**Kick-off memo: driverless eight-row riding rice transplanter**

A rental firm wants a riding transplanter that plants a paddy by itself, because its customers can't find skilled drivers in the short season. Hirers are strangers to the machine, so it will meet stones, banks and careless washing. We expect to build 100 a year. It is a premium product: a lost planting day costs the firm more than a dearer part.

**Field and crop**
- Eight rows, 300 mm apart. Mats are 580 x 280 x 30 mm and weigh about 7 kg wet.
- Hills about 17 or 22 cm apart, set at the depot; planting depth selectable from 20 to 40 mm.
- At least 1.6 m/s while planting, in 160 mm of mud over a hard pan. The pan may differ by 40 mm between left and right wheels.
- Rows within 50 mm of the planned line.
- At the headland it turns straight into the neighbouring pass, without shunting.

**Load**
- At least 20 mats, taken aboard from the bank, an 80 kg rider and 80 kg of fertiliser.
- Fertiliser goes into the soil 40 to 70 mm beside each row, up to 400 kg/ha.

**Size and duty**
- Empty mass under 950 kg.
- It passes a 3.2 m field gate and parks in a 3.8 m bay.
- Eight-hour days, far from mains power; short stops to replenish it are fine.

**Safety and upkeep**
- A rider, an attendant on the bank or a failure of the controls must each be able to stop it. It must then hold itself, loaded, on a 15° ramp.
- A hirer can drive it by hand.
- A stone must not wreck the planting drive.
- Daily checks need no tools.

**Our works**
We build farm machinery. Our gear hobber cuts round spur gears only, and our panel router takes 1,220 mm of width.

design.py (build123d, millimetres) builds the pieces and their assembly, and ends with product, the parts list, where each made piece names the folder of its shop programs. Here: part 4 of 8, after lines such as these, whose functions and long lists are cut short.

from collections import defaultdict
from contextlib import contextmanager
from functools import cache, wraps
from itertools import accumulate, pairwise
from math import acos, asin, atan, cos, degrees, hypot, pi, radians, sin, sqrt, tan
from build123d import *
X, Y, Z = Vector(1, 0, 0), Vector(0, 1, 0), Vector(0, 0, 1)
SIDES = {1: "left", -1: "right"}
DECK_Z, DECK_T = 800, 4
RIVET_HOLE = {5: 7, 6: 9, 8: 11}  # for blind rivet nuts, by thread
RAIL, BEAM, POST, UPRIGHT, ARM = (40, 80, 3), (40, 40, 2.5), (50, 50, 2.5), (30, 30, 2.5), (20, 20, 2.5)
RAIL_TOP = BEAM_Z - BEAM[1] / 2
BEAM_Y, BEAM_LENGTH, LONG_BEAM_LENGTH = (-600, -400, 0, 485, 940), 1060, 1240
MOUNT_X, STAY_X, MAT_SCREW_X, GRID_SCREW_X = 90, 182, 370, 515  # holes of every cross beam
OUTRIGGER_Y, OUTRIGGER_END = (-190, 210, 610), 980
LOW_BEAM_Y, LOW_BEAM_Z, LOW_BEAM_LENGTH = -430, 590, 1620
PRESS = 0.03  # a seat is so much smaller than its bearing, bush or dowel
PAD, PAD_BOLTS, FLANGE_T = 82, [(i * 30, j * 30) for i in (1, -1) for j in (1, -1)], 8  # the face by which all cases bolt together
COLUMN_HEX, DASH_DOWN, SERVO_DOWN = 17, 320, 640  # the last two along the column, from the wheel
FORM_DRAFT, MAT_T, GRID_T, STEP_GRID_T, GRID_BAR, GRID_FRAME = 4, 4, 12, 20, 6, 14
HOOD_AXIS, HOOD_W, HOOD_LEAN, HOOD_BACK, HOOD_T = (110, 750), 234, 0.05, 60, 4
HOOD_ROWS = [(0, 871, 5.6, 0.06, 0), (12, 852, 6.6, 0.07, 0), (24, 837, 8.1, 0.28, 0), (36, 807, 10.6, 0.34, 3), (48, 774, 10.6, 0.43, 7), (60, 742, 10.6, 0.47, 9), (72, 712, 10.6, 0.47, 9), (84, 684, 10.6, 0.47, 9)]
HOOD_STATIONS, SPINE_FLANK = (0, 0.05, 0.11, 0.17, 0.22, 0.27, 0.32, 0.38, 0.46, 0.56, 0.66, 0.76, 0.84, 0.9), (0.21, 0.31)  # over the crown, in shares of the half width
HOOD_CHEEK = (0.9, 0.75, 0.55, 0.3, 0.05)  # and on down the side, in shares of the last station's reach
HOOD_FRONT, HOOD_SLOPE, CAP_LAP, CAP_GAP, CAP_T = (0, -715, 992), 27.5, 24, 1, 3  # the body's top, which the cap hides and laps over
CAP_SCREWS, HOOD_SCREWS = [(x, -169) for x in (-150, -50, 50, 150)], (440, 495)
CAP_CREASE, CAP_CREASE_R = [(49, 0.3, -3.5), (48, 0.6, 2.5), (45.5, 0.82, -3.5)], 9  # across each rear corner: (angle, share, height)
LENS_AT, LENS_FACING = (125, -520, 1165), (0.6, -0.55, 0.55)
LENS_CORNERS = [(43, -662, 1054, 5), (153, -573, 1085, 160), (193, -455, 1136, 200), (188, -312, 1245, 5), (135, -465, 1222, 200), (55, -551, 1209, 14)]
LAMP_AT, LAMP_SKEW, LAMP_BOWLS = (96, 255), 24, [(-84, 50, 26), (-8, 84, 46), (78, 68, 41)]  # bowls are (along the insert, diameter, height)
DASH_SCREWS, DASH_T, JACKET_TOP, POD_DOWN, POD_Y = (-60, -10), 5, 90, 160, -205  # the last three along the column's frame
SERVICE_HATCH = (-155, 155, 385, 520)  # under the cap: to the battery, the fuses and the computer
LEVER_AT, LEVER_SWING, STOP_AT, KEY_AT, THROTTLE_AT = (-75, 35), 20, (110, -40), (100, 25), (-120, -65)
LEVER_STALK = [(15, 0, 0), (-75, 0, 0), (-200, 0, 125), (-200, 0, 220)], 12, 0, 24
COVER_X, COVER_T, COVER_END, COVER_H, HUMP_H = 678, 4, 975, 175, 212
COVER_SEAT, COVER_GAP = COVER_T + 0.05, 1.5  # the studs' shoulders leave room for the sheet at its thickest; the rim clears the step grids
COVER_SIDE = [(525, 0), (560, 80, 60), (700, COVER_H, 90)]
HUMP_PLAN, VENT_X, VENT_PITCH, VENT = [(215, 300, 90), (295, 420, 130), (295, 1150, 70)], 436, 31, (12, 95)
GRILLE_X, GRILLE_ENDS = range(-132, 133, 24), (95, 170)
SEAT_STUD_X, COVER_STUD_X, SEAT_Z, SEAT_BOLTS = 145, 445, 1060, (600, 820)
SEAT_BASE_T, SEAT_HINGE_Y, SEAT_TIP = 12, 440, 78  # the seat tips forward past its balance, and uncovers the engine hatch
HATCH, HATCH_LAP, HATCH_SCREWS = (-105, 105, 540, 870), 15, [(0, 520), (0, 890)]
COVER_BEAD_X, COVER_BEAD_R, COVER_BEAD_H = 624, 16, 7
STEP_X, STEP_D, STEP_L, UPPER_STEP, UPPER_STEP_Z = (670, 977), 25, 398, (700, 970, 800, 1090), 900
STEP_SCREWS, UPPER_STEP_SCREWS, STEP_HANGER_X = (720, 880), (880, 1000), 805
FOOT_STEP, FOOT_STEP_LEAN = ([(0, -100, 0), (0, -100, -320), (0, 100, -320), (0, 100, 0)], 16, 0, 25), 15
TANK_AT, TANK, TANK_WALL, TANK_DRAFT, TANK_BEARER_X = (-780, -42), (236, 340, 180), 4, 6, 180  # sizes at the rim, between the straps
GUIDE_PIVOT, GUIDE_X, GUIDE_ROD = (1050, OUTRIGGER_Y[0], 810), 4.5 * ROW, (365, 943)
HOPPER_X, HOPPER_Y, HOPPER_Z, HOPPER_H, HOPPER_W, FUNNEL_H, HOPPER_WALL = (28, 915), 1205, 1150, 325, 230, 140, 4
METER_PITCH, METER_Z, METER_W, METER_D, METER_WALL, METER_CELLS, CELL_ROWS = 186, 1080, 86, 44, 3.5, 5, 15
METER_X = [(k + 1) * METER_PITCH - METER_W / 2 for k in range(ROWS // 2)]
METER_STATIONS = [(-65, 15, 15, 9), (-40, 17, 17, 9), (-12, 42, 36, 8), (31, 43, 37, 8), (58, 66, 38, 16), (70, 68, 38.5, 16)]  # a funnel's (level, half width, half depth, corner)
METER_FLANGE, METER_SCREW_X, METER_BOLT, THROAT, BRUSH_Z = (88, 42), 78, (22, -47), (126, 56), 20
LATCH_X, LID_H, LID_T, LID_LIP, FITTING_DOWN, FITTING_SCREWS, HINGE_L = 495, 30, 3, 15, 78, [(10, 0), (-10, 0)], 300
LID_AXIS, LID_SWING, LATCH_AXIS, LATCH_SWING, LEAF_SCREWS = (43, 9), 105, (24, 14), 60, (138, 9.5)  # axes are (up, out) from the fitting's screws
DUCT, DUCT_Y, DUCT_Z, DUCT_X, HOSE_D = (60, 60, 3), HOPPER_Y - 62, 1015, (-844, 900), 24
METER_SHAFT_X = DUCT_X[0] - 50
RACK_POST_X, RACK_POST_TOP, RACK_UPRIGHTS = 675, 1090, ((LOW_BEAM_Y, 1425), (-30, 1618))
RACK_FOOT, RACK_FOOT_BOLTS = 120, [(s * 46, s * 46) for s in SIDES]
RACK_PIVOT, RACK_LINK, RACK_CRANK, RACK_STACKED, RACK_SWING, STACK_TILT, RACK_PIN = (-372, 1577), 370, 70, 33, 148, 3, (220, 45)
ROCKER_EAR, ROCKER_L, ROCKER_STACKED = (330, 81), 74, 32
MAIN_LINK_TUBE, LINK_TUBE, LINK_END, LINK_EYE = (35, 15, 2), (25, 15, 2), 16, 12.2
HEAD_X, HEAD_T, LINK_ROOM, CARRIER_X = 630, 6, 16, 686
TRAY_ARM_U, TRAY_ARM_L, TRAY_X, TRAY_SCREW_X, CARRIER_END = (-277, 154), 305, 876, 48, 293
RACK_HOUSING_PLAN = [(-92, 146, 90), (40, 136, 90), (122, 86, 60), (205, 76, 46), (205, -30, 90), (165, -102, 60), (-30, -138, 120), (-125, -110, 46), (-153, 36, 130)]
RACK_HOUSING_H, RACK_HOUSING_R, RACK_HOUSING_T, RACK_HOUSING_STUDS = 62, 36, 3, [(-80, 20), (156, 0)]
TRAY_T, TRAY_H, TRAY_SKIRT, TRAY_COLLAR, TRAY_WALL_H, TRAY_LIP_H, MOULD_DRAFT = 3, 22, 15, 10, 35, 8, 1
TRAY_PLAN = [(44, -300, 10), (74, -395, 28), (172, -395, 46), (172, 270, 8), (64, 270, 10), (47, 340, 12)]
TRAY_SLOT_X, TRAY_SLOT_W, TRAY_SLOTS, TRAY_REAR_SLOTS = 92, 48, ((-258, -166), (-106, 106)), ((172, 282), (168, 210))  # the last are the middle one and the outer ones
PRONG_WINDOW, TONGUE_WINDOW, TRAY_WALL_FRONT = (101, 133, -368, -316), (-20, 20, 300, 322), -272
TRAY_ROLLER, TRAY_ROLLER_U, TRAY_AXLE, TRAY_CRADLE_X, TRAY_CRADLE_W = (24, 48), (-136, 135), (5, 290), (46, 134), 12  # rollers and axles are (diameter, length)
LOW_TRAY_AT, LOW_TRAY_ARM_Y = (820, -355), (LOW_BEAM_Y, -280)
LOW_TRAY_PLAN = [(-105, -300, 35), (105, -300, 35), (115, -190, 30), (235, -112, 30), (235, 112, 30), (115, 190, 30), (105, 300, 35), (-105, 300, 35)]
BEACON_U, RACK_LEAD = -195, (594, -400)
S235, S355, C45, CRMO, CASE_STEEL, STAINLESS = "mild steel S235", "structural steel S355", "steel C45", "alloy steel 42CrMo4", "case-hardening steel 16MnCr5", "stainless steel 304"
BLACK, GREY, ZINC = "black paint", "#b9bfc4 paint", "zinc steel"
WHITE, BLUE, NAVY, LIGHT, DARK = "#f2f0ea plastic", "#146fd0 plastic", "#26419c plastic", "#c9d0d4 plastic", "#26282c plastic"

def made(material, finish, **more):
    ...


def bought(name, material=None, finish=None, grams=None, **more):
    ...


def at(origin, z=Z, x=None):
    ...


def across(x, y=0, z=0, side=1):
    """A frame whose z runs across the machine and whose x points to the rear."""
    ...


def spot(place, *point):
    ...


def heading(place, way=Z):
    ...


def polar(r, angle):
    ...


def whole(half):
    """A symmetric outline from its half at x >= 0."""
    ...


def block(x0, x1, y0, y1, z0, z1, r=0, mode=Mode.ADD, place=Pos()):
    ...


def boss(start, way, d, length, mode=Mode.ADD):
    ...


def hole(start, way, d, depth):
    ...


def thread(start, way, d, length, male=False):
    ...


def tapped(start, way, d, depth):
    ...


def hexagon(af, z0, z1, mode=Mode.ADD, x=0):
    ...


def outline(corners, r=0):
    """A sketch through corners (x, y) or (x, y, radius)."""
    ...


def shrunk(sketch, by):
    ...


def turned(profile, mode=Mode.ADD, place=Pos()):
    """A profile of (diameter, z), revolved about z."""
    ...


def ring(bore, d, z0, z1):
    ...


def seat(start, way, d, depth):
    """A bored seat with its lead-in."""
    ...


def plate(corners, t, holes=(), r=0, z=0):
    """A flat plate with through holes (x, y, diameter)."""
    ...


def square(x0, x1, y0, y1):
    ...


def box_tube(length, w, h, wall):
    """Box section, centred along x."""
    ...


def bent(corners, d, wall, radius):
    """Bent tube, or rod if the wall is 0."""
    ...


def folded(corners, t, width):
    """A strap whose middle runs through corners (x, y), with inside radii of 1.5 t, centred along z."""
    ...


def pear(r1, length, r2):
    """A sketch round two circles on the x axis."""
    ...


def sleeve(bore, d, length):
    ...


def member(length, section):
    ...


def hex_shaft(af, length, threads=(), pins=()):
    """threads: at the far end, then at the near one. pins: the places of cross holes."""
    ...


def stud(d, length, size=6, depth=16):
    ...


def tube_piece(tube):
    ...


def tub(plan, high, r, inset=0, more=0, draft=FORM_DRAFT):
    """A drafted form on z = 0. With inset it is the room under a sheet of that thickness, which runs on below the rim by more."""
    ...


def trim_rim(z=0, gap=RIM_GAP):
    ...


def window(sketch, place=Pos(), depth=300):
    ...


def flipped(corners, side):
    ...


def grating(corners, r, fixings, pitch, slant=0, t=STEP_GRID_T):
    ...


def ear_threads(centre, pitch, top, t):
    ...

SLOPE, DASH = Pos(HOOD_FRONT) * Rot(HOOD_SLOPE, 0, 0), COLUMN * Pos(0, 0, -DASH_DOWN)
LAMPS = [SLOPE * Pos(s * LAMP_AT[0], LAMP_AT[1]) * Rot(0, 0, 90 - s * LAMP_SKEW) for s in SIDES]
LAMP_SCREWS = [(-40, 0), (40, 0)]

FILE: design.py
def hood_point(row, share, cheek=1):
    """The skin's point in a section."""
    angle, reach, full, ridge, spine = row
    span, flank = hypot(1, ridge) - ridge, min(1, max(0, (SPINE_FLANK[1] - abs(share)) / (SPINE_FLANK[1] - SPINE_FLANK[0])))
    far = cheek * (1 - (hypot(share, ridge) - ridge) / span) ** (1 / full)
    if cheek < 1:
        share *= sqrt(((1 - far ** full) * span + ridge) ** 2 - ridge ** 2) / abs(share)
    ahead, up = polar(reach * far + spine * flank * flank * (3 - 2 * flank), angle)
    return Vector(share * (HOOD_W - HOOD_LEAN * up), HOOD_AXIS[0] - ahead, HOOD_AXIS[1] + up)


def hood_section(row):
    half = [(HOOD_STATIONS[-1], cheek) for cheek in HOOD_CHEEK[::-1]] + [(share, 1) for share in HOOD_STATIONS[::-1]]
    return [hood_point(row, *station) for station in whole(half)]


def hood_row(angle):
    near, far = next((rows for rows in pairwise(HOOD_ROWS) if angle <= rows[1][0]), HOOD_ROWS[-2:])
    return [a + (b - a) * (angle - near[0]) / (far[0] - near[0]) for a, b in zip(near, far)]


@cache
def hood_skin(grow=0):
    """The solid under the skin, grown by so much."""
    run, sections = [0, *accumulate((b - a).length for a, b in pairwise(hood_section(HOOD_ROWS[2])))], []
    for row in HOOD_ROWS:
        points, aside = hood_section(row), Vector(0, *polar(1, 90 - row[0]))
        if grow:
            normals = [n - aside * n.dot(aside) for n in map(hood_skin().faces().sort_by(SortBy.AREA)[-1].normal_at, points)]
            points = [point + n * grow / n.dot(n) for point, n in zip(points, normals)]
        sections.append(Face(Wire([Edge.make_spline(points, parameters=[length / run[-1] for length in run]), Edge.make_line(points[-1], points[0])])))
    with BuildPart() as p:
        loft(sections)
    return p.part


def hood_form(inset=0, more=0):
    with BuildPart() as p:
        add(hood_skin(-inset))
        for face in (SLOPE, DASH, Pos(0, HOOD_BACK, DECK_Z) * Rot(FORM_DRAFT - 91, 0, 0)):
            split(bisect_by=Plane(face).offset(-inset), keep=Keep.BOTTOM)
        split(bisect_by=Plane.XY.offset(DECK_Z - 20))
        fillet([edge for edge in p.edges() if edge.center().Z > DECK_Z], 8 - inset)
        split(bisect_by=Plane.XY.offset(DECK_Z - more))
    return p.part


def service_hatch():
    return outline(square(*SERVICE_HATCH), 20)


@made("ASA", WHITE)
def make_hood():
    with BuildPart() as p:
        add(hood_form())
        add(hood_form(HOOD_T, 5), mode=Mode.SUBTRACT)
        trim_rim(DECK_Z)
        window(outline(square(-160, 160, -110, 55), 20), DASH, 10)
        window(service_hatch(), SLOPE, 10)
        for place, spots, d in ((SLOPE, whole([(STAY_X, a) for a in HOOD_SCREWS]), 7), (DASH, whole([(STAY_X, a) for a in DASH_SCREWS]), 7), (DASH, CAP_SCREWS, RIVET_HOLE[6]),
                                *[(lamp, [*LAMP_SCREWS, (0, 0)], 7) for lamp in LAMPS]):
            for x, y in spots:
                hole(spot(place, x, y, 0), heading(place, -Z), d, 2 * HOOD_T)
    return p.part


def cap_form(grow=0, below=0):
    """The cap's inside, grown by so much, in the frame of the body's top."""
    with BuildPart() as p:
        add(hood_skin(CAP_GAP + grow))
        split(bisect_by=Plane(DASH).offset(grow), keep=Keep.BOTTOM)
        split(bisect_by=Plane(SLOPE).offset(-3 * CAP_LAP))
        fillet(p.faces().filter_by(Plane(DASH))[0].edges().sort_by(SortBy.LENGTH)[-1], 5 + grow)
        split(bisect_by=Plane(SLOPE).offset(-CAP_LAP - below))
        skin = hood_skin().faces().sort_by(SortBy.AREA)[-1]
        for s in SIDES:
            spots = [(hood_point(hood_row(angle), s * share), high) for angle, share, high in CAP_CREASE]
            line = Edge.make_three_point_arc(*[point + skin.normal_at(point) * (CAP_GAP + high - CAP_CREASE_R) for point, high in spots])
            sweep(Face(Wire.make_circle(CAP_CREASE_R + grow, Plane(line @ 0, x_dir=line.arc_center - line @ 0, z_dir=line % 0))), line)
    return SLOPE.inverse() * p.part


def lens_frame(side):
    """Its x runs along the lens, and its y upward."""
    facing, middle, front, rear = (Vector(*point) for point in flipped([LENS_FACING, LENS_AT, LENS_CORNERS[0], LENS_CORNERS[3]], side))
    return at(middle, facing, facing.cross(rear - front).cross(facing) * side)


def lens_plan(side):
    return outline([(*tuple(spot(lens_frame(side).inverse(), x, y, z))[:2], r) for x, y, z, r in flipped(LENS_CORNERS, side)])


@made("ASA", BLUE)
def make_hood_cap():
    with BuildPart() as p:
        add(cap_form(CAP_T))
        add(cap_form(0, 5), mode=Mode.SUBTRACT)
        for s in SIDES:
            window(lens_plan(s), SLOPE.inverse() * lens_frame(s), 50)
        for x, y in CAP_SCREWS:
            hole(spot(SLOPE.inverse() * DASH, x, y, 0), heading(SLOPE.inverse() * DASH), 7, CAP_T)
    return p.part


def lens_prism(side):
    with BuildPart() as p:
        extrude(Pos(0, 0, -50) * lens_plan(side), 90, dir=Z, taper=0.55)
    return p.part


def lens_skin(side, grow=0):
    return lens_frame(side).inverse() * hood_skin(CAP_GAP + grow)


def lens(side):
    with BuildPart() as p:
        add(lens_prism(side))
        add(lens_skin(side, CAP_T), mode=Mode.INTERSECT)
        add(lens_skin(side), mode=Mode.SUBTRACT)
    return p.part


@made("PC", "clear")
def make_left_lens():
    return lens(1)


@made("PC", "clear")
def make_right_lens():
    return lens(-1)


@bought("LED headlamp insert 12 V 18 W, three reflectors", "aluminium", "chrome", 210)
def make_headlamp():
    with BuildPart() as p:
        block(-105, 105, -20, 20, 0, 18, 4)
        for x, d, high in LAMP_BOWLS:
            block(x + 6, x + 20, -9, 9, 10, high - 8)
            turned([(0, -20), (24, -20), (0.8 * d, -11), (d, 0), (d - 5, 0), (0.75 * d, -9), (22, -15), (12, -15), (12, -2), (0, -2)], place=Pos(x, 0, high) * Rot(0, -55, 0))
        for x, y in LAMP_SCREWS:
            tapped((x, y, 0), Z, 6, 12)
    return p.part


def stay_strap(top, beam, knee, tip):
    """From a cross beam up to the underside of one of the hood's top faces."""
    (_, y, z), (_, tip_y, tip_z) = (spot(top, 0, a, -HOOD_T - 2) for a in (knee, tip))
    return [(beam + (15 if beam > y else -15), DECK_Z + 2), (y, DECK_Z + 2), (y, z), (tip_y, tip_z)], 4, 18


FRONT_STAY, REAR_STAY = stay_strap(SLOPE, BEAM_Y[1], HOOD_SCREWS[0] - 28, HOOD_SCREWS[1] + 15), stay_strap(DASH, BEAM_Y[2], DASH_SCREWS[1] + 35, DASH_SCREWS[0] - 15)


def hood_stay(strap, top, beam, fixings):
    with BuildPart() as p:
        folded(*strap)
        hole((beam, DECK_Z, 0), Y, 6.6, 4)
        for a in fixings:
            hole(spot(across(0).inverse() * top, 0, a, -HOOD_T), heading(across(0).inverse() * top, -Z), RIVET_HOLE[6], 4)
    return p.part


@made(S235, BLACK)
def make_front_hood_stay():
    return hood_stay(FRONT_STAY, SLOPE, BEAM_Y[1], HOOD_SCREWS)


@made(S235, BLACK)
def make_rear_hood_stay():
    return hood_stay(REAR_STAY, DASH, BEAM_Y[2], DASH_SCREWS)


@made(S235, "dark grey paint")
def make_dash_plate():
    with BuildPart() as p:
        plate(whole([(200, -128), (200, 20), (150, 85)]), DASH_T, [(0, 0, 45.3), (*STOP_AT, 22), (*KEY_AT, 22), (*THROTTLE_AT, 22), (0, -70, 20), *whole([(STAY_X, a, 6.6) for a in DASH_SCREWS])], 15)
        ear_threads(STOP_AT, 70, DASH_T, DASH_T)
        for centre in (KEY_AT, THROTTLE_AT):
            ear_threads(centre, 64, DASH_T, DASH_T)
        ear_threads((LEVER_AT[0], LEVER_AT[1] - 32), 30, DASH_T, DASH_T)
    return p.part


@made(S235, "dark grey paint")
def make_column_jacket():
    with BuildPart() as p:
        ring(37, 45, -10, DASH_DOWN - JACKET_TOP)
        seat((0, 0, DASH_DOWN - JACKET_TOP), -Z, 40 - PRESS, 12)
    return p.part


POD_SCREWS = [(-30, POD_Y), (30, POD_Y)]


@made(S235, "dark grey paint")
def make_meter_bracket():
    with BuildPart() as p:
        plate(whole([(45, POD_Y - 20), (34, 34, 25)]), 4, [(0, 0, 45.3), *[(x, y, 6.6) for x, y in POD_SCREWS]], 10)
    return p.part


@bought("instrument pod with warning lamps and buzzer, CAN, 12 V 3 W", "plastic", "#4c5057 plastic", 600)
def make_meter_pod():
    with BuildPart() as p:
        loft([Face(Wire([Edge.make_ellipse(a, b, Plane.XY.offset(z))])) for z, a, b in ((0, 118, 48), (15, 130, 56), (30, 128, 55), (45, 114, 48), (60, 85, 35), (70, 45, 18))])
        for x, _ in POD_SCREWS:
            tapped((x, 0, 0), Z, 6, 12)
    return p.part


LEVER_UNIT = "friction-held lever pivot with Hall angle sensor, 5 V, clamp hub 12"


@bought(LEVER_UNIT, "aluminium", "black paint", 160)
def make_lever_pivot():
    with BuildPart() as p:
        plate(square(-22, 22, -40, 22), 3, [(s * 15, -32, 5.5) for s in SIDES], 4, -25)
        block(-20, 20, -22, 22, -24, 22, 5)
        hole((-20, 0, 0), X, 20.1, 38)
        hole((-5.1, 0, 0), X, 34.2, 10.2)
    return p.part


@bought(LEVER_UNIT, "steel", "steel", 90)
def make_lever_hub():
    with BuildPart() as p:
        boss((-24, 0, 0), X, 20, 41)
        boss((-5, 0, 0), X, 34, 10)
        hole((-24, 0, 0), X, 12, 39)
    return p.part


@made(S355, BLACK)
def make_speed_lever():
    return tube_piece(LEVER_STALK)


@bought("lever grip with thumb rest, for 12 mm rod", "rubber", "#e01c24 plastic", 110)
def make_lever_grip():
    with BuildPart() as p:
        loft([Pos(x, 0, z) * outline(square(-w, w, -h, h), h - 4) for z, x, w, h in ((0, 0, 15, 15), (30, 0, 18, 17), (60, 2, 24, 20), (85, -3, 33, 24), (110, -5, 34, 23))])
        fillet(p.edges().group_by(Axis.Z)[-1], 8)
        block(10, 42, -14, 14, 38, 66, 6)
        hole((0, 0, 0), Z, 11.4, 70)
    return p.part


# ---------------------------------------------------------------- rear cover and seat
def cover_form(inset=0, more=0):
    (foot, _), (knee, rise, _), _ = COVER_SIDE
    side = outline([(foot - (knee - foot) / rise * 40, -40), *COVER_SIDE[1:], (1100, COVER_H), (1100, -40)])
    with BuildPart() as p:
        extrude(Plane.YZ * (shrunk(side, inset) if inset else side), COVER_X + 10, both=True)
        for s in SIDES:
            split(bisect_by=Plane((s * COVER_X, 0, 0), z_dir=(s, 0, tan(radians(FORM_DRAFT)))).offset(-inset), keep=Keep.BOTTOM)
        fillet([e for e in p.edges() if abs(e.center().X) > 600 and e.center().Z > -30 and e.center().Y < 1050], 16 - inset)
        add(tub(outline(whole(HUMP_PLAN)), HUMP_H, 35, inset, 30))
        extrude(Plane.YZ * outline([(0, -25), (1050, -25), (1050, 300), (0, 300)]), 700, both=True, mode=Mode.INTERSECT)
        fillet([e for face in p.faces() if 400 < abs(face.center().X) < 600 for e in face.edges() if abs(e.center().X) < 310], 6 + inset)
        sunk = Plane.YZ * shrunk(side, COVER_BEAD_R - COVER_BEAD_H)
        brow = Wire([e for e in sunk.edges() if e.center().Z > -20 and e.center().Y < 1050])
        for s in SIDES:  # a bead along each outer edge
            line = Pos(s * COVER_BEAD_X, 0) * brow
            sweep(Face(Wire.make_circle(COVER_BEAD_R - inset, Plane(line @ 0, x_dir=X, z_dir=line % 0))), line)
        extrude(Plane.YZ * outline([(0, -20), (1040, -20), (1040, 300), (0, 300)]), 700, both=True, mode=Mode.INTERSECT)
        half = ((COVER_BEAD_R - inset) ** 2 - (COVER_BEAD_R - COVER_BEAD_H - inset) ** 2) ** 0.5
        fillet([e for e in p.edges() if all(abs(abs(abs((e @ t).X) - COVER_BEAD_X) - half) < 0.01 for t in (0, 0.5, 1))], 8 + inset)
        extrude(Plane.YZ * outline([(0, -more), (COVER_END + 3 * more, -more), (COVER_END + more, 300), (0, 300)]), 700, both=True, mode=Mode.INTERSECT)
    return p.part


VENT_FACE = at((0, *[(a + b) / 2 for a, b in zip(COVER_SIDE[1][:2], COVER_SIDE[2])]), (0, COVER_SIDE[1][1] - COVER_H, COVER_SIDE[2][0] - COVER_SIDE[1][0]), X)
SEAT_STUDS, COVER_STUDS = whole([(SEAT_STUD_X, y) for y in BEAM_Y[3:]]), whole([(COVER_STUD_X, BEAM_Y[4])])
GRILLE = Pos(0, HUMP_PLAN[0][1]) * Rot(90 - FORM_DRAFT, 0, 0)


def grille_slots():
    return [outline(square(x - VENT[0] / 2, x + VENT[0] / 2, *GRILLE_ENDS), 5.5) for x in GRILLE_X]


def vents():
    return [outline(square(x - VENT[0] / 2, x + VENT[0] / 2, 70 - VENT[1], 70), 5.5) for x, in whole([(VENT_X + k * VENT_PITCH,) for k in range(6)])]


@made("ASA", LIGHT)
def make_rear_cover():
    with BuildPart() as p:
        add(cover_form())
        add(cover_form(COVER_T, 5), mode=Mode.SUBTRACT)
        trim_rim(gap=COVER_GAP)
        for vent in vents():
            window(vent, VENT_FACE, 15)
        for slot in grille_slots():
            window(slot, GRILLE, 15)
        window(outline(square(*HATCH), 20))
        for x, y in HATCH_SCREWS:
            hole((x, y, 0), Z, RIVET_HOLE[6], HUMP_H)
        for x, y in SEAT_STUDS + COVER_STUDS:
            hole((x, y, 0), Z, 15 if abs(x) == SEAT_STUD_X else 7, HUMP_H)
    return p.part


@made("PP", LIGHT)
def make_engine_hatch():  # over the oil filler, dipstick, coolant cap and air cleaner
    left, right, front, rear = HATCH
    with BuildPart() as p:
        plate(square(left - HATCH_LAP, right + HATCH_LAP, HATCH_SCREWS[0][1] - HATCH_LAP, HATCH_SCREWS[1][1] + HATCH_LAP), COVER_T, [(x, y, 6.6) for x, y in HATCH_SCREWS], 30)
        window(outline(square(-40, 40, front + 40, front + 60), 9))  # finger slot
    return p.part


@bought("knurled thumb screw DIN 653 M6 x 16", "stainless steel", "stainless steel", 20)
def make_thumb_screw():
    with BuildPart() as p:
        turned([(0, -16), (6, -16), (6, 0), (24, 0), (24, 5), (0, 5)])
        thread((0, 0, 0), -Z, 6, 16, male=True)
    return p.part


@made(S235, GREY)
def make_seat_stud():  # its neck passes through the cover
    top = DECK_T + HUMP_H
    with BuildPart() as p:
        turned([(0, 0), (20, 0), (20, top - COVER_SEAT), (14, top - COVER_SEAT), (14, top), (0, top)])
        tapped((0, 0, top), -Z, 8, 20)
    return p.part


@made(S235, GREY)
def make_cover_stud():
    return stud(16, DECK_T + COVER_H - COVER_SEAT)


SEAT_RUNNER = [(y, z) for ys, z in (((BEAM_Y[3] - 15, 520), DECK_Z + HUMP_H + 2), ((545, 880), SEAT_Z - SEAT_BASE_T - 2), ((905, BEAM_Y[4] + 15), DECK_Z + HUMP_H + 2)) for y in ys], 4, 40


@made(S355, BLACK)
def make_seat_runner():
    with BuildPart() as p:
        folded(*SEAT_RUNNER)
        for y in (*BEAM_Y[3:], *SEAT_BOLTS):
            hole((y, DECK_Z, 0), Y, 9, 300)
    return p.part


SEAT = "pan seat, vinyl on foam on a steel shell, on a tip-up base with stops and four M8 fixings"


@bought(SEAT, "steel", BLACK, 1400)
def make_seat_base():
    with BuildPart() as p:
        for s in SIDES:
            block(s * (SEAT_STUD_X - 15), s * (SEAT_STUD_X + 15), SEAT_HINGE_Y, SEAT_BOLTS[1] + 30, -SEAT_BASE_T, 0)
            boss((s * (SEAT_STUD_X - 15), SEAT_HINGE_Y, -SEAT_BASE_T / 2), X * s, 20, 30)
            for y in SEAT_BOLTS:
                tapped((s * SEAT_STUD_X, y, -SEAT_BASE_T), Z, 8, SEAT_BASE_T)
        boss((-SEAT_STUD_X, SEAT_HINGE_Y, -SEAT_BASE_T / 2), X, 10, 2 * SEAT_STUD_X)
        block(-SEAT_STUD_X, SEAT_STUD_X, SEAT_HINGE_Y + 27, SEAT_HINGE_Y + 47, -SEAT_BASE_T, -SEAT_BASE_T + 5)  # the tipped seat rests on this bar
    return p.part


@bought(SEAT, "plastic", "#2c2e33 plastic", 6500)
def make_seat():
    with BuildPart() as p:
        loft([Pos(0, 0, z) * outline(square(-w, w, front, rear), r) for z, w, front, rear, r in
              ((0, 195, 450, 890, 70), (45, 226, 425, 915, 100), (140, 234, 425, 935, 110), (260, 228, 440, 955, 110), (350, 208, 460, 965, 105), (405, 165, 480, 960, 90))])
        extrude(Plane.YZ * outline([(400, 20), (470, 92, 60), (720, 118, 90), (835, 250, 200), (880, 430), (400, 430)]), 300, both=True, mode=Mode.SUBTRACT)
        block(-185, 185, -600, 0, 0, 500, 60, Mode.SUBTRACT, Pos(0, 850, 62) * Rot(-7, 0, 0))
        for s in SIDES:
            hole((0, 874, 275), (s * 130, 4, 32), 10, 140)
            extrude(across(s * (SEAT_STUD_X - 25.1), SEAT_HINGE_Y, -SEAT_BASE_T / 2) * Rot(0, 0, 25) * pear(10, 40, 12), 10, both=True)
            block(-6, 34, -15, -SEAT_BASE_T / 2, -10, 10, place=across(s * (SEAT_STUD_X - 25.1), SEAT_HINGE_Y, -SEAT_BASE_T / 2) * Rot(0, 0, -SEAT_TIP))
        hole((-SEAT_STUD_X, SEAT_HINGE_Y, -SEAT_BASE_T / 2), X, 10.1, 2 * SEAT_STUD_X)
    return p.part


# ---------------------------------------------------------------- steps, tank and side guides
STEP_Y = (STEP_L - STEP_D) / 2
STEP_FRAME = [(STEP_X[0], -STEP_Y, 0), (STEP_X[1] - STEP_D / 2, -STEP_Y, 0), (STEP_X[1] - STEP_D / 2, STEP_Y, 0), (STEP_X[0], STEP_Y, 0)], STEP_D, 2.5, 50
STEP_FIXINGS = [(x, s * STEP_Y) for x in STEP_SCREWS for s in SIDES]
UPPER_X = (UPPER_STEP[1] - UPPER_STEP[0] - STEP_D) / 2
UPPER_STEP_FRAME = whole([(UPPER_X, OUTRIGGER_Y[2] + BEAM[0] / 2, RAIL_TOP - BEAM[1] / 2), (UPPER_X, UPPER_STEP[2] - 10, RAIL_TOP - BEAM[1] / 2), (UPPER_X, UPPER_STEP[2] - 10, UPPER_STEP_Z),
                          (UPPER_X, UPPER_STEP[3] - STEP_D / 2, UPPER_STEP_Z)]), STEP_D, 2.5, 50
UPPER_FIXINGS = whole([(UPPER_X, y) for y in UPPER_STEP_SCREWS])


def step_frame(tube, fixings, z):
    with BuildPart() as p:
        bent(*tube)
        for x, y in fixings:
            hole((x, y, z + STEP_D / 2), -Z, RIVET_HOLE[6], 5)
    return p.part


@made(S355, GREY)
def make_step_frame():
    return step_frame(STEP_FRAME, STEP_FIXINGS, 0)


@made(S355, GREY)
def make_upper_step_frame():
    return step_frame(UPPER_STEP_FRAME, UPPER_FIXINGS, UPPER_STEP_Z)


@made(S235, GREY)
def make_step_hanger():  # ties the upper step's rear end to the air duct
    y, top = UPPER_STEP[3] - STEP_D / 2, DUCT_Z - DUCT[1] / 2
    with BuildPart() as p:
        plate([(y - 10, UPPER_STEP_Z - 7), (y - 10, UPPER_STEP_Z - 34, 8), (y + 40, UPPER_STEP_Z - 34, 20), (DUCT_Y + 25, top), (DUCT_Y - 25, top), (y + 14, UPPER_STEP_Z + 8), (y, UPPER_STEP_Z + 8)], FLANGE_T)
        hole((y, UPPER_STEP_Z, 0), Z, STEP_D + 0.3, FLANGE_T)
    return p.part


@made("PP", NAVY)
def make_step_grid():
    return grating([(x, y, 52 if x > STEP_X[0] else 6) for x, y in square(STEP_X[0], STEP_X[1] - 10, 3 - STEP_L / 2, STEP_L / 2 - 3)], 0, STEP_FIXINGS, (46, 57))


@made("PP", NAVY)
def make_upper_step_grid():
    return grating(square(-UPPER_X - 10, UPPER_X + 10, UPPER_STEP[2], UPPER_STEP[3] - 3), 20, UPPER_FIXINGS, (48.5, 53))


@made(S235, GREY)
def make_foot_step_hanger():
    return tube_piece(FOOT_STEP)


@made(S235, GREY)
def make_foot_step_tread():
    with BuildPart() as p:
        plate(square(-40, 40, -72, 72), 3, [(x, y, 16) for x in (-23, 23) for y in range(-54, 55, 36)], 10)
    return p.part


FILLER_X, FILLER_Y, FILLER_D, FILLER_H, PICK_UP, TANK_STRAP_W, TANK_RIM = -50, -100, 50, 27, (60, 110), 40, 8


def tank_rim(side, inset):
    """The rim round one end of the tank, on which the mould parts."""
    w, l = (size / 2 + TANK_RIM - inset for size in TANK[:2])
    with BuildPart() as p:
        extrude(outline(square(-w, w, side * (4.2 + inset), side * l), 32 + TANK_RIM - inset), 13 - inset, both=True)
        fillet(p.edges().filter_by(Plane.XY), 11 - inset)
    return p.part


def tank_body(inset):
    w, l, h = (size / 2 for size in TANK)
    with BuildPart() as p:
        add(tub(outline(square(-w, w, -l, l), 32), h, 18, inset, draft=TANK_DRAFT))
        mirror(about=Plane.XY)
        for s in SIDES:
            add(tank_rim(s, inset))
        boss((FILLER_X, FILLER_Y, 0), Z, FILLER_D - 2 * inset, h + FILLER_H - inset)
        fillet(p.edges().filter_by(GeomType.CIRCLE).sort_by_distance((FILLER_X, FILLER_Y, h - inset))[0], 2 + inset)
    return p.part


@made("HDPE", "#9aa1a8 plastic")
def make_fuel_tank():
    with BuildPart() as p:
        add(tank_body(0))
        add(tank_body(TANK_WALL), mode=Mode.SUBTRACT)
        hole((FILLER_X, FILLER_Y, 0), Z, FILLER_D - 14, TANK[2])
        hole((*PICK_UP, 0), Z, 12, TANK[2])
    return p.part


@bought("vented push-on fuel cap for a 50 neck, nbr", "rubber", "black rubber", 45)
def make_fuel_cap():
    with BuildPart() as p:
        turned([(FILLER_D - 2, -18), (66, -18), (66, 10, 6), (0, 10), (0, 0), (FILLER_D - 2, 0)])
    return p.part


TANK_STRAP = whole([(TANK_BEARER_X + 12, 1), *[(TANK[0] / 2 + 1 / cos(radians(TANK_DRAFT)) - z * tan(radians(TANK_DRAFT)), z) for z in (1, TANK[2] / 2 + 1)]]), 2, TANK_STRAP_W
TANK_BEARER_Y = OUTRIGGER_Y[0] - BEAM[0] / 2, OUTRIGGER_Y[1] - BEAM[0] / 2


@made(S355, GREY)
def make_tank_bearer():
    with BuildPart() as p:
        box_tube(TANK_BEARER_Y[1] - TANK_BEARER_Y[0], *BEAM)
        hole((TANK_AT[1] - sum(TANK_BEARER_Y) / 2, 0, BEAM[1] / 2), -Z, RIVET_HOLE[6], BEAM[2])
    return p.part


@made(S235, GREY)
def make_tank_strap():
    with BuildPart() as p:
        folded(*TANK_STRAP)
        for s in SIDES:
            hole((s * TANK_BEARER_X, 0, 0), Y, 8, 2)
    return p.part


@made(S235, GREY)
def make_guide_block():
    with BuildPart() as p:
        block(-70, 20, -20, 20, -40, 0)
        hole((0, 0, 0), -Z, 14.2, 40)
        tapped((0, -20, -16), Y, 6, 14)
    return p.part


GUIDE_REACH, GUIDE_DROOP, GUIDE_PINS, GUIDE_SEAT = GUIDE_X - GUIDE_PIVOT[0], 0.17, (-42.6, 2.55), 8.2
GUIDE_ARM = [(0, 0, -52), (0, 0, 32), (GUIDE_REACH + 14, 0, 32 - (GUIDE_REACH + 14) * GUIDE_DROOP)], 14, 0, 22


@made(S355, ZINC)
def make_guide_arm():
    with BuildPart() as p:
        bent(*GUIDE_ARM)
        hole((GUIDE_REACH, 0, 0), -Z, GUIDE_SEAT, 60)
        for z in GUIDE_PINS:
            hole((0, -7, z), Y, 5, 14)
    return p.part


@bought("fibreglass marker rod 8 x 578", "plastic", "#d8c838 plastic", 55)
def make_guide_rod():
    return sleeve(0, 8, GUIDE_ROD[1] - GUIDE_ROD[0])


# ---------------------------------------------------------------- fertilizer
def hopper_body(inset):
    with BuildPart() as p:
        for plane, corners, mode in ((Plane.YZ, whole([(48, 0), (HOPPER_W / 2, FUNNEL_H), (HOPPER_W / 2, HOPPER_H)]), Mode.ADD),
                                     (Plane.XZ, [(HOPPER_X[0] + 12, 0), (HOPPER_X[1] - 110, 0), (HOPPER_X[1], FUNNEL_H), (HOPPER_X[1], HOPPER_H), (HOPPER_X[0], HOPPER_H), (HOPPER_X[0], FUNNEL_H)], Mode.INTERSECT)):
            extrude(plane * shrunk(outline(corners), 20), 1000, both=True, mode=mode)
        offset(amount=20 - inset)
    return p.part


@made("HDPE", "#1c1a1c plastic")
def make_hopper():
    with BuildPart() as p:
        add(hopper_body(0))
        add(hopper_body(HOPPER_WALL), mode=Mode.SUBTRACT)
        window(outline(square(HOPPER_X[0] + 28, HOPPER_X[1] - 28, 28 - HOPPER_W / 2, HOPPER_W / 2 - 28), 15), Pos(0, 0, HOPPER_H), 10)
        for x in METER_X:
            window(outline(square(x - THROAT[0] / 2, x + THROAT[0] / 2, -THROAT[1] / 2, THROAT[1] / 2), 12), depth=10)
            for s in SIDES:
                hole((x + s * METER_SCREW_X, 0, 0), Z, 8, HOPPER_WALL)
        for s in SIDES:
            for u, _ in FITTING_SCREWS:
                hole((LATCH_X + u, s * HOPPER_W / 2, HOPPER_H - FITTING_DOWN), Y * -s, RIVET_HOLE[6], HOPPER_WALL)
    return p.part


def lid_plan(grow):
    return outline(square(HOPPER_X[0] - grow, HOPPER_X[1] + grow, -HOPPER_W / 2 - grow, HOPPER_W / 2 + grow), 20 + grow)


def lid_form(inset=0, more=0):
    return tub(lid_plan(3.7), LID_H, 18, inset, more)


@made("ASA", "#4a505c plastic")
def make_hopper_lid():
    with BuildPart() as p:
        add(lid_form())
        extrude(lid_plan(LID_LIP), LID_T)
        add(lid_form(LID_T, 5), mode=Mode.SUBTRACT)
        for s in SIDES:  # one lid fits either hopper
            for x in (-LEAF_SCREWS[0], LEAF_SCREWS[0]):
                hole((LATCH_X + x, s * (HOPPER_W / 2 + LEAF_SCREWS[1]), 0), Z, 5.5, LID_T)
    return p.part


LATCH, LID_HINGE = "sprung lid latch 60 x 36", "lid hinge 300 long, with a stop at 105 degrees"
LIP_Y = FITTING_DOWN + LID_T - LID_H  # the underside of the lid's lip, over a fitting's screws


def fitting_base(axis, half, knuckle):
    """The plate of a latch or hinge, with its cheeks and its pin."""
    plate(square(-half, half, -10, axis[0] + 3), 2, [(x, y, 6.6) for x, y in FITTING_SCREWS], 3)
    for s in SIDES:
        block(s * (knuckle + 0.1), s * (half - 3), axis[0] - 3, axis[0] + 3, 1, axis[1])
        boss((s * (knuckle + 0.1), *axis), X * s, 8, half - 3 - knuckle - 0.1)
    boss((-knuckle - 1, *axis), X, 4, 2 * knuckle + 2)


def fitting_knuckle(axis, knuckle, swing):
    """The eye of a lever or leaf, with the heel that meets the plate when it is open."""
    boss((-knuckle, *axis), X, 8, 2 * knuckle)
    extrude(Pos(0, *axis) * Rot(-swing, 0, 0) * (Plane.YZ * outline([(-9, 2 - axis[1]), (-5, 2 - axis[1]), (1, -2), (-3, 1)])), knuckle, both=True)
    hole((-knuckle, *axis), X, 4.1, 2 * knuckle)


@bought(LATCH, "stainless steel", "stainless steel", 25)
def make_lid_latch():
    with BuildPart() as p:
        fitting_base(LATCH_AXIS, 20, 14)
    return p.part


@bought(LATCH, "stainless steel", "stainless steel", 20)
def make_latch_lever():
    top = LIP_Y + LID_T
    with BuildPart() as p:
        extrude(Plane.YZ * outline([(LATCH_AXIS[0], 15.5), (top, 15.5), (top, 9), (top + 2, 9), (top + 2, 17.5, 2), (LATCH_AXIS[0], 17.5)]), 14, both=True)
        window(outline(square(-7, 7, top - 20, top - 6), 2))
        fitting_knuckle(LATCH_AXIS, 14, LATCH_SWING)
    return p.part


@bought(LID_HINGE, "aluminium", "aluminium", 110)
def make_lid_hinge():
    with BuildPart() as p:
        fitting_base(LID_AXIS, HINGE_L / 2 - 20, HINGE_L / 3)
    return p.part


@bought(LID_HINGE, "aluminium", "aluminium", 60)
def make_lid_hinge_leaf():
    with BuildPart() as p:
        block(-HINGE_L / 2, HINGE_L / 2, LIP_Y - 3, LIP_Y, 4, LID_LIP)
        block(-HINGE_L / 3, HINGE_L / 3, LID_AXIS[0], LIP_Y, LID_AXIS[1] - 2.5, LID_AXIS[1] + 2.5)
        fitting_knuckle(LID_AXIS, HINGE_L / 3, LID_SWING)
        for s in SIDES:
            tapped((s * LEAF_SCREWS[0], LIP_Y, LEAF_SCREWS[1]), -Y, 5, 3)
    return p.part


def funnel(inset=0):
    """The outside of a metering housing, or with an inset the room in it. Its sides fall away from y = 0, where the mould parts."""
    with BuildPart() as p:
        loft([Pos(0, 0, z) * outline(whole([(w - inset - 1, inset - l, r - inset), (w - inset, 0), (w - inset - 1, l - inset, r - inset)])) for z, w, l, r in METER_STATIONS], ruled=True)
    return p.part


@made("PA6-GF30", "#6e7173 plastic")
def make_metering_housing():  # granules fall from the roller into the air that crosses its foot
    top, air, front = HOPPER_Z - METER_Z, DUCT_Z - METER_Z, DUCT_Y + DUCT[0] / 2 - HOPPER_Y
    with BuildPart() as p:
        add(funnel())
        with BuildPart():
            extrude(Pos(0, 0, top) * outline(whole([(METER_FLANGE[0] - 4, -METER_FLANGE[1], 14), (METER_FLANGE[0], 0), (METER_FLANGE[0] - 4, METER_FLANGE[1], 14)])), 5, dir=-Z)
            window(outline(whole([(0, top - 4), (45, top - 3), (45, top - 9)])), Plane.YZ.location)
        for (x, z), d, rear in (((0, air), HOSE_D + 2 * METER_WALL + 1, 40), *[(bolt, 14, 20) for bolt in whole([METER_BOLT])]):
            turned([(0, front), (d - 1, front), (d, 0), (d - 1, rear), (0, rear)], place=at((x, 0, z), Y))
        add(funnel(METER_WALL), mode=Mode.SUBTRACT)
        turned([(0, front), (20.6, front), (20, 0), (HOSE_D, 10), (HOSE_D + 0.6, 40), (0, 40)], Mode.SUBTRACT, at((0, 0, air), Y))
        hole((-METER_W / 2, 0, 0), X, METER_D + 0.5, METER_W)
        for s in SIDES:
            turned([(0, front), (7.4, front), (6.8, 0), (7.2, 20), (0, 20)], Mode.SUBTRACT, at((s * METER_BOLT[0], 0, METER_BOLT[1]), Y))
            hole((s * METER_SCREW_X, 0, top), -Z, RIVET_HOLE[6], 5)
            hole((0, 0, BRUSH_Z), Y * s, 5.5, 40)
    return p.part


def brush_frame():
    """On the inside of a housing's rear wall, with z through the wall and y down."""
    (low, _, narrow, _), (high, _, wide, _) = METER_STATIONS[2:4]
    lean = (wide - narrow) / (high - low)
    return at((0, narrow + lean * (BRUSH_Z - low) - METER_WALL, BRUSH_Z), (0, 1, -lean), X)


@bought("strip brush 75 long, nylon bristles 14, back tapped M5", "plastic", "black plastic", 12)
def make_metering_brush():  # it strikes the cells off level, and gives way to a granule that stands proud
    _, y, z = brush_frame().inverse().position
    with BuildPart() as p:
        block(-33, 33, -10, 12, -5, 0)
        extrude(Plane.YZ * outline([(-10, -4), (-4, -4), (y, z), (y - 8, z)]), 37.5, both=True)
        hole((-METER_W / 2, y, z), X, METER_D + 0.2, METER_W)
        tapped((0, 0, 0), -Z, 5, 8)
    return p.part

@made("acetal (POM)", WHITE)
def make_metering_roller():  # two rows of cells between plain ends, which run in the housing's walls and close them
    with BuildPart() as p:
        boss((0, 0, -METER_W / 2), Z, METER_D, METER_W)
        for k in range(2 * METER_CELLS):
            turned([(0, 11.6), (18, 17), (18, 25), (0, 25)], Mode.SUBTRACT, at((0, 0, CELL_ROWS * (-1) ** k), (*polar(1, (k + 0.25) * 180 / METER_CELLS), 0)))
        hole((0, -25, 0), Y, 5, 50)
        hexagon(COLUMN_HEX + 0.2, -METER_W / 2, METER_W / 2, Mode.SUBTRACT)
    return p.part


@made(STAINLESS, "stainless steel")
def make_metering_shaft():
    return hex_shaft(COLUMN_HEX, METER_X[-1] + METER_W / 2 - METER_SHAFT_X, pins=[x - METER_SHAFT_X for x, in whole([(x,) for x in METER_X])])


@made("HDPE", DARK)
def make_metering_guard():  # pipe 25 x 2.3 that lies loose on the shaft between two housings, and stands still when it is touched
    return sleeve(20.4, 25, METER_PITCH - METER_W - 0.5)


@made(S235, BLACK)
def make_air_duct():
    middle = sum(DUCT_X) / 2
    with BuildPart() as p:
        box_tube(DUCT_X[1] - DUCT_X[0], *DUCT)
        for x, in whole([(x,) for x in METER_X]):
            hole((x - middle, DUCT[0] / 2, 0), -Y, 20, DUCT[2])
            for s in SIDES:
                hole((x + s * METER_BOLT[0] - middle, DUCT[0] / 2, METER_Z + METER_BOLT[1] - DUCT_Z), -Y, RIVET_HOLE[6], DUCT[2])
        hole((DUCT_X[1] - 20 - middle, 0, DUCT[1] / 2), -Z, 6.6, DUCT[2])
    return p.part


@made(S235, BLACK)
def make_duct_post():
    return member(DUCT_Z - DUCT[1] / 2 - RAIL_TOP, BEAM)


WORM_MOTOR = "two-stage worm gear motor 12 V 90 W, 60 N m, 6 rpm, self-locking, with 90 N m slip clutch, Hall sensor, clamp socket for hexagon 17"
METERING_MOTOR = "worm gear motor 12 V 90 W, 4.5 N m, 110 rpm, with Hall sensor, clamp socket for hexagon 17"
WORM_BOLTS = [polar(36, 120 * k) for k in range(3)]


def worm_case():
    with BuildPart() as p:
        turned([(0, -50), (80, -50), (90, -45), (90, 0), (0, 0)])
        boss((35, -38, -28), -X, 30, 90)
        boss((-50, -38, -28), -X, 52, 95)
        hole((0, 0, 0), -Z, 26.1, 47)
        hole((0, 0, -19.9), -Z, 56.2, 15.2)
        for x, y in WORM_BOLTS:
            tapped((x, y, 0), -Z, 6, 14)
    return p.part


def worm_hub():
    with BuildPart() as p:
        boss((0, 0, -1), -Z, 26, 45.5)
        boss((0, 0, -20), -Z, 56, 15)
        hexagon(COLUMN_HEX, -45, 0, Mode.SUBTRACT)
    return p.part


@bought(WORM_MOTOR, "aluminium", "dark grey paint", 1900)
def make_worm_gearmotor():
    return worm_case()


@bought(WORM_MOTOR, "steel", "steel", 300)
def make_worm_wheel_hub():
    return worm_hub()


@bought(METERING_MOTOR, "aluminium", "dark grey paint", 1500)
def make_metering_motor():
    return worm_case()


@bought(METERING_MOTOR, "steel", "steel", 300)
def make_metering_motor_hub():
    return worm_hub()


@made(S235, BLACK)
def make_duct_end_plate():
    y, z = DUCT_Y - HOPPER_Y, DUCT_Z - METER_Z
    with BuildPart() as p:
        plate([(y - 36, z - 36), (y + 36, z - 36), (48, -25), (48, 46), (-40, 46), (y - 36, z + 36)], 5, [(0, 0, 24), *[(u, v, 6.6) for u, v in WORM_BOLTS]], 10)
    return p.part


BLOWER = "radial blower with motor 12 V 120 W, 6000 rpm, square outlet 54"
BLOWER_AXIS = (10, 65)


@bought(BLOWER, "plastic", "white plastic", 1700)
def make_blower():
    with BuildPart() as p:
        turned([(0, 10), (200, 10, 20), (200, 105, 25), (140, 112), (130, 175, 15), (0, 175)], place=across(0, *BLOWER_AXIS))
        extrude(Plane.YZ.offset(-40) * outline(square(-26.9, 26.9, -26.9, 27), 2), 40)
        block(0, 70, -32, 32, -32, 32)
        block(-40, 60, -20, 20, -20, 14, mode=Mode.SUBTRACT)
        hole((25, *BLOWER_AXIS), X, 170, 65)
        hole((25, *BLOWER_AXIS), X, 12.1, 125)
        hole((114.9, *BLOWER_AXIS), X, 44.2, 30.2)
        for k in range(6):
            hole(Vector(25, *BLOWER_AXIS) + Vector(0, *polar(42, 60 * k)), X, 10, 150)
        tapped((-20, 0, 27), -Z, 6, 11)
    return p.part


@bought(BLOWER, "plastic", "black plastic", 450)
def make_blower_wheel():
    with BuildPart() as p:
        turned([(0, 82), (150, 82), (150, 86), (12, 86), (12, 115), (44, 115), (44, 145), (0, 145)])
        extrude([(Pos(0, 0, 35) * Rot(0, 0, 45 * k) * outline(square(35, 74, -1, 1))).face() for k in range(8)], 47)
    return p.part


# ---------------------------------------------------------------- spare seedling racks
RACK_FOOT_Z = LOW_BEAM_Z + POST[1] / 2 + 10
RACK_REACH, RACK_LINK_X = round(polar(RACK_LINK, RACK_STACKED + STACK_TILT)[0]), CARRIER_X - LINK_ROOM
UPRIGHT_X, RACK_BEAM_X, TRAY_ARM_MIDDLE = HEAD_X - UPRIGHT[0] / 2, RACK_POST_X - POST[0], CARRIER_X + FLANGE_T + TRAY_ARM_L / 2 - TRAY_X
TRAY_SCREWS = whole([(TRAY_SCREW_X, u) for u in TRAY_ARM_U])
RACK = across(0, *RACK_PIVOT)
STACK = Pos(*polar(RACK_CRANK, RACK_STACKED)) * Rot(0, 0, -STACK_TILT)  # the middle carrier in the rack's frame
ROCKER_PIN = tuple(spot(STACK, *ROCKER_EAR) - Vector(polar(ROCKER_L, ROCKER_STACKED)))[:2]


@made(S235, BLACK)
def make_rack_foot():  # two of them lie crosswise, one on the low beam and one under the post
    with BuildPart() as p:
        plate(square(-RACK_FOOT / 2, RACK_FOOT / 2, -RACK_FOOT / 2, RACK_FOOT / 2), 10, [(x, y, 11) for x, y in RACK_FOOT_BOLTS], 12)
        for x, y in RACK_FOOT_BOLTS:
            tapped((-x, y, 10), -Z, 10, 10)
    return p.part


@made(S235, BLACK)
def make_rack_post():  # one stands on the foot, and one lies along the rack as its beam
    return member(RACK_POST_TOP - RACK_FOOT_Z - 10, POST)


@made(S235, BLACK)
def make_front_rack_upright():
    return member(RACK_UPRIGHTS[0][1] - RACK_POST_TOP, UPRIGHT)


@made(S235, BLACK)
def make_rear_rack_upright():
    return member(RACK_UPRIGHTS[1][1] - RACK_POST_TOP, UPRIGHT)


@made(S235, BLACK)
def make_tray_arm():
    with BuildPart() as p:
        box_tube(TRAY_ARM_L, *ARM)
        for s in SIDES:
            hole((s * TRAY_SCREW_X - TRAY_ARM_MIDDLE, 0, ARM[1] / 2), -Z, RIVET_HOLE[6], ARM[2])
    return p.part


@made(S235, BLACK)
def make_rack_head_plate():
    (front, low), (rear, _) = ((y - RACK_PIVOT[0], z - RACK_PIVOT[1]) for y, z in RACK_UPRIGHTS)
    arm = [(235, 60, 30), (290, 60, 30), (315, 79, 14), (rear + 10, 79, 14), (rear + 10, -15, 5), (205, -15, 30)]
    leg = [(front + 30, -138, 30), (front + 10, low - 60, 5), (front - 10, low - 60, 5), (front - 22, -123, 16)]
    with BuildPart() as p:
        plate([*RACK_HOUSING_PLAN[:4], *arm, RACK_HOUSING_PLAN[5], *leg, *RACK_HOUSING_PLAN[7:]], HEAD_T, [(0, 0, 24), *[(-x, y, 6.6) for x, y in WORM_BOLTS]])
        tapped((*ROCKER_PIN, HEAD_T), -Z, 10, HEAD_T)
    return p.part


@made(S235, BLACK)
def make_rack_bearing_hub():
    length = RACK_LINK_X - 2 - HEAD_X - HEAD_T
    with BuildPart() as p:
        ring(36, 50, 0, length)
        seat((0, 0, length), -Z, 40 - PRESS, 12)
    return p.part


@made(S235, BLACK)
def make_rack_pin():  # from the middle carrier, past the links, to the rocker
    return stud(20, CARRIER_X - HEAD_X - HEAD_T - LINK_ROOM, 10, 20)


@made(S235, BLACK)
def make_rack_housing_stud():
    return stud(14, RACK_HOUSING_H - RACK_HOUSING_T)


@made(S355, BLACK)
def make_gearmotor_shaft():
    return hex_shaft(COLUMN_HEX, CARRIER_X - 1 - HEAD_X + 45)


def link_tube(section, eyes):
    box_tube(2 * (eyes[-1] + LINK_END), *section)
    for x in eyes:
        hole((x, 0, section[1] / 2), -Z, LINK_EYE, section[1])


@made(S235, BLACK)
def make_main_rack_link():
    with BuildPart() as p:
        link_tube(MAIN_LINK_TUBE, (-RACK_LINK, 0, RACK_LINK))
        hexagon(COLUMN_HEX + 0.2, -LINK_ROOM, LINK_ROOM, Mode.SUBTRACT, -RACK_CRANK)
    return p.part


@made(S235, BLACK)
def make_rack_link():
    with BuildPart() as p:
        link_tube(LINK_TUBE, (-RACK_LINK / 2, RACK_LINK / 2))
    return p.part


@made(S235, BLACK)
def make_rack_rocker():
    with BuildPart() as p:
        link_tube(LINK_TUBE, (-ROCKER_L / 2, ROCKER_L / 2))
    return p.part


@made(S235, BLACK)
def make_swinging_carrier():
    u, v = RACK_REACH - RACK_PIN[0], -RACK_PIN[1]
    with BuildPart() as p:
        plate([(-CARRIER_END, -16), (u - 45, -16), (u - 14, v - 15), (u + 14, v - 15), (u + 45, -16), (RACK_REACH + 16, -16), (RACK_REACH + 16, 16), (-CARRIER_END, 16)], FLANGE_T, r=8, z=-FLANGE_T / 2)
        for x, y, d in ((RACK_REACH, 0, 10), (u, v, 10), (BEACON_U, 0, 6)):
            tapped((x, y, FLANGE_T / 2), -Z, d, FLANGE_T)
    return p.part


@made(S235, BLACK)
def make_middle_carrier():
    (u, v), (ear_u, ear_v) = RACK_PIN, ROCKER_EAR
    with BuildPart() as p:
        plate([(-u - 45, -16), (-u - 14, -v - 15), (-u + 14, -v - 15), (-u + 45, -16), (u - 25, -16), (u + 36, v + 13), (ear_u + 16, ear_v - 15), (ear_u + 16, ear_v + 15), (u + 14, ear_v + 10), (u - 55, 16), (-CARRIER_END, 16), (-CARRIER_END, -16)],
              FLANGE_T, r=8, z=-FLANGE_T / 2)
        for x, y in ((0, 0), (u, v), (-u, -v)):
            tapped((x, y, FLANGE_T / 2), -Z, 10, FLANGE_T)
    return p.part


def rack_housing_form(side, inset=0, more=0):
    return tub(outline(flipped(RACK_HOUSING_PLAN, -side)), RACK_HOUSING_H, RACK_HOUSING_R, inset, more)


def rack_housing_gap(side):  # below, for the motor's lead and to drain
    return outline(flipped(square(RACK_HOUSING_STUDS[0][0] - 12, RACK_HOUSING_STUDS[1][0] + 12, -10, 24), -side))


def rack_housing(side):
    with BuildPart() as p:
        add(rack_housing_form(side))
        add(rack_housing_form(side, RACK_HOUSING_T, 5), mode=Mode.SUBTRACT)
        trim_rim()
        for x, y in flipped(RACK_HOUSING_STUDS, -side):
            hole((x, y, 0), Z, 7, RACK_HOUSING_H)
        extrude(Plane.XZ * rack_housing_gap(side), 200, mode=Mode.SUBTRACT)
    return p.part


@made("ASA", BLUE)
def make_left_rack_housing():
    return rack_housing(1)


@made("ASA", BLUE)
def make_right_rack_housing():
    return rack_housing(-1)


def ridge(x0, x1, y0, y1, high, inset):
    """A raised bead on a tray, whose foot is given at the tray's floor."""
    add(Pos(0, 0, TRAY_H) * tub(outline(square(x0, x1, y0, y1), 10.5), high, 5, inset, 6, 6))


def moulded_wall(plan, high):
    """A drafted wall that stands on z = 0, just inside a plan."""
    with BuildPart() as p:
        add(tub(plan, high, 0, draft=MOULD_DRAFT))
        add(Pos(0, 0, high) * tub(shrunk(plan, TRAY_T - high * tan(radians(MOULD_DRAFT))), high, 0, draft=MOULD_DRAFT).mirror(Plane.XY), mode=Mode.SUBTRACT)
    return p.part


def tray_slots(more=0):
    return [outline(square(x - TRAY_SLOT_W / 2 - more, x + TRAY_SLOT_W / 2 + more, near - more, far + more)) for x in (-TRAY_SLOT_X, 0, TRAY_SLOT_X) for near, far in (*TRAY_SLOTS, TRAY_REAR_SLOTS[x != 0])]


TRAY_PARTING, TRAY_BORE = TRAY_H - TRAY_T, TRAY_AXLE[0] + 0.4
TRAY_CRADLES = [(s * x, u) for s in SIDES for x in TRAY_CRADLE_X for u in TRAY_ROLLER_U]


def tray_rim(plan):
    """The side walls, which run on round the prongs as a low lip."""
    rear = TRAY_PLAN[3][1]
    with BuildPart() as p:
        add(moulded_wall(plan, TRAY_WALL_H + 1))
        window(outline([(-420, TRAY_LIP_H), (TRAY_WALL_FRONT - 22, TRAY_LIP_H, 12), (TRAY_WALL_FRONT, TRAY_WALL_H, 24), (rear - 10, TRAY_WALL_H, 6), (rear - 8, -1), (400, -1), (400, 60), (-420, 60)]), Plane.YZ.location)
        window(outline(whole([(56, -1), (64, 20)])), Plane.XZ.location, 420)
    return p.part


def tray_bearing(length):
    """Half a shell over an axle that runs along x."""
    with BuildPart() as p:
        boss((-length / 2, 0, 0), X, TRAY_BORE + 2 * TRAY_T, length)
        hole((-length / 2, 0, 0), X, TRAY_BORE, length)
        add(tub(outline(square(-length / 2, length / 2, -10, 10)), 10, 0, draft=MOULD_DRAFT), mode=Mode.INTERSECT)
    return p.part


@made("PP", WHITE)
def make_seedling_tray():
    plan, half, on_floor, under_floor = outline(whole(TRAY_PLAN)), TRAY_PLAN[3][0], Pos(0, 0, TRAY_H), Pos(0, 0, TRAY_PARTING) * Rot(0, 180, 0)
    slots, pockets = tray_slots(), [outline(flipped(square(*PRONG_WINDOW), s), 3) for s in SIDES]
    clips = [outline(square(s * x - 4, s * x + 4, PRONG_WINDOW[2] + 12, PRONG_WINDOW[3] - 12)) for s in SIDES for x in (PRONG_WINDOW[0] - 15, PRONG_WINDOW[1] + 15)]
    over_cradles = [Pos(cradle) * outline(square(-TRAY_CRADLE_W / 2, TRAY_CRADLE_W / 2, -TRAY_BORE / 2, TRAY_BORE / 2)) for cradle in TRAY_CRADLES]
    wide, long = TRAY_ROLLER[1] / 2 + 0.5, TRAY_ROLLER[0] / 2 + 1.5
    roller_room = Pos(0, 0, TRAY_H + TRAY_T) * Rot(180, 0, 0) * tub(outline(square(-wide, wide, -long, long)), 3 * TRAY_T, 0, draft=MOULD_DRAFT)
    with BuildPart() as screw_boss:
        turned([(0, 0), (12.4, 0), (13, TRAY_PARTING), (0, TRAY_PARTING)])
    with BuildPart() as p:
        extrude(on_floor * plan, TRAY_T, dir=-Z)
        add([on_floor * tray_rim(plan), *[on_floor * moulded_wall(shrunk(pocket, -TRAY_T), TRAY_LIP_H) for pocket in pockets]])
        add([under_floor * moulded_wall(plan, TRAY_SKIRT), *[Pos(0, u, TRAY_PARTING) * tray_bearing(2 * half - TRAY_T) for u in TRAY_ROLLER_U]])
        for u in TRAY_ROLLER_U:  # each axle runs under a bead and over four cradles
            hole((-half, u, TRAY_PARTING), X, TRAY_BORE, 2 * half)
            window(outline(whole([(TRAY_BORE / 2, 0), (TRAY_BORE / 2 + 1, -TRAY_PARTING)])), across(0, u, TRAY_PARTING))
        add([Pos(x, u) * roller_room for x in (-TRAY_SLOT_X, 0, TRAY_SLOT_X) for u in TRAY_ROLLER_U], mode=Mode.SUBTRACT)
        add([*[under_floor * moulded_wall(collar, TRAY_COLLAR) for collar in tray_slots(TRAY_T)], *[Pos(x, u) * screw_boss.part for x, u in TRAY_SCREWS]])
        window(Sketch([opening.face() for opening in (*slots, *pockets, *clips, *over_cradles, outline(square(*TONGUE_WINDOW), 5))]))
        with Locations(TRAY_SCREWS):
            Hole(3.5)
        add([under_floor * Pos(cradle) * tray_bearing(TRAY_CRADLE_W) for cradle in TRAY_CRADLES])
    return p.part


@bought("nylon roller 24 x 48, bore 5", "plastic", "white plastic", 24)
def make_tray_roller():
    return sleeve(TRAY_AXLE[0] - 0.05, *TRAY_ROLLER)


@made(STAINLESS, "stainless steel")
def make_tray_axle():
    return sleeve(0, *TRAY_AXLE)


def low_tray_form(inset=0, more=0):
    with BuildPart() as p:
        add(tub(outline(LOW_TRAY_PLAN), TRAY_H, 6, inset, more))
        ridge(200, 224, -95, 95, 30, inset)
        for s in SIDES:
            ridge(-80, 80, s * 277 - 12, s * 277 + 12, 22, inset)
    return p.part


LOW_TRAY_SCREWS = whole([(TRAY_SCREW_X, y - LOW_TRAY_AT[1]) for y in LOW_TRAY_ARM_Y])


@made("ASA", WHITE)
def make_low_tray():
    with BuildPart() as p:
        add(low_tray_form())
        add(low_tray_form(TRAY_T, 5), mode=Mode.SUBTRACT)
        trim_rim(gap=0.3)  # under load the rim comes down on the arms
        for x in (-45, 45):
            for ends in ((-245, -185), (-160, -90), (-60, 60), (90, 160), (185, 245)):
                window(outline(square(x - 27, x + 27, *ends), 8))
        window(outline([(110, -125), (180, -80), (180, 80), (110, 125)], 12))
        for x, y in LOW_TRAY_SCREWS:
            hole((x, y, 0), Z, 7, TRAY_H)
    return p.part


@made("ASA", "#2a55b4 plastic", folder="low_tray")
def make_blue_low_tray():
    return make_low_tray()


@bought("nylon spacer 6.4 x 16 x 19", "plastic", "white plastic", 4)
def make_tray_spacer():
    return sleeve(6.4, 16, TRAY_H - TRAY_T)
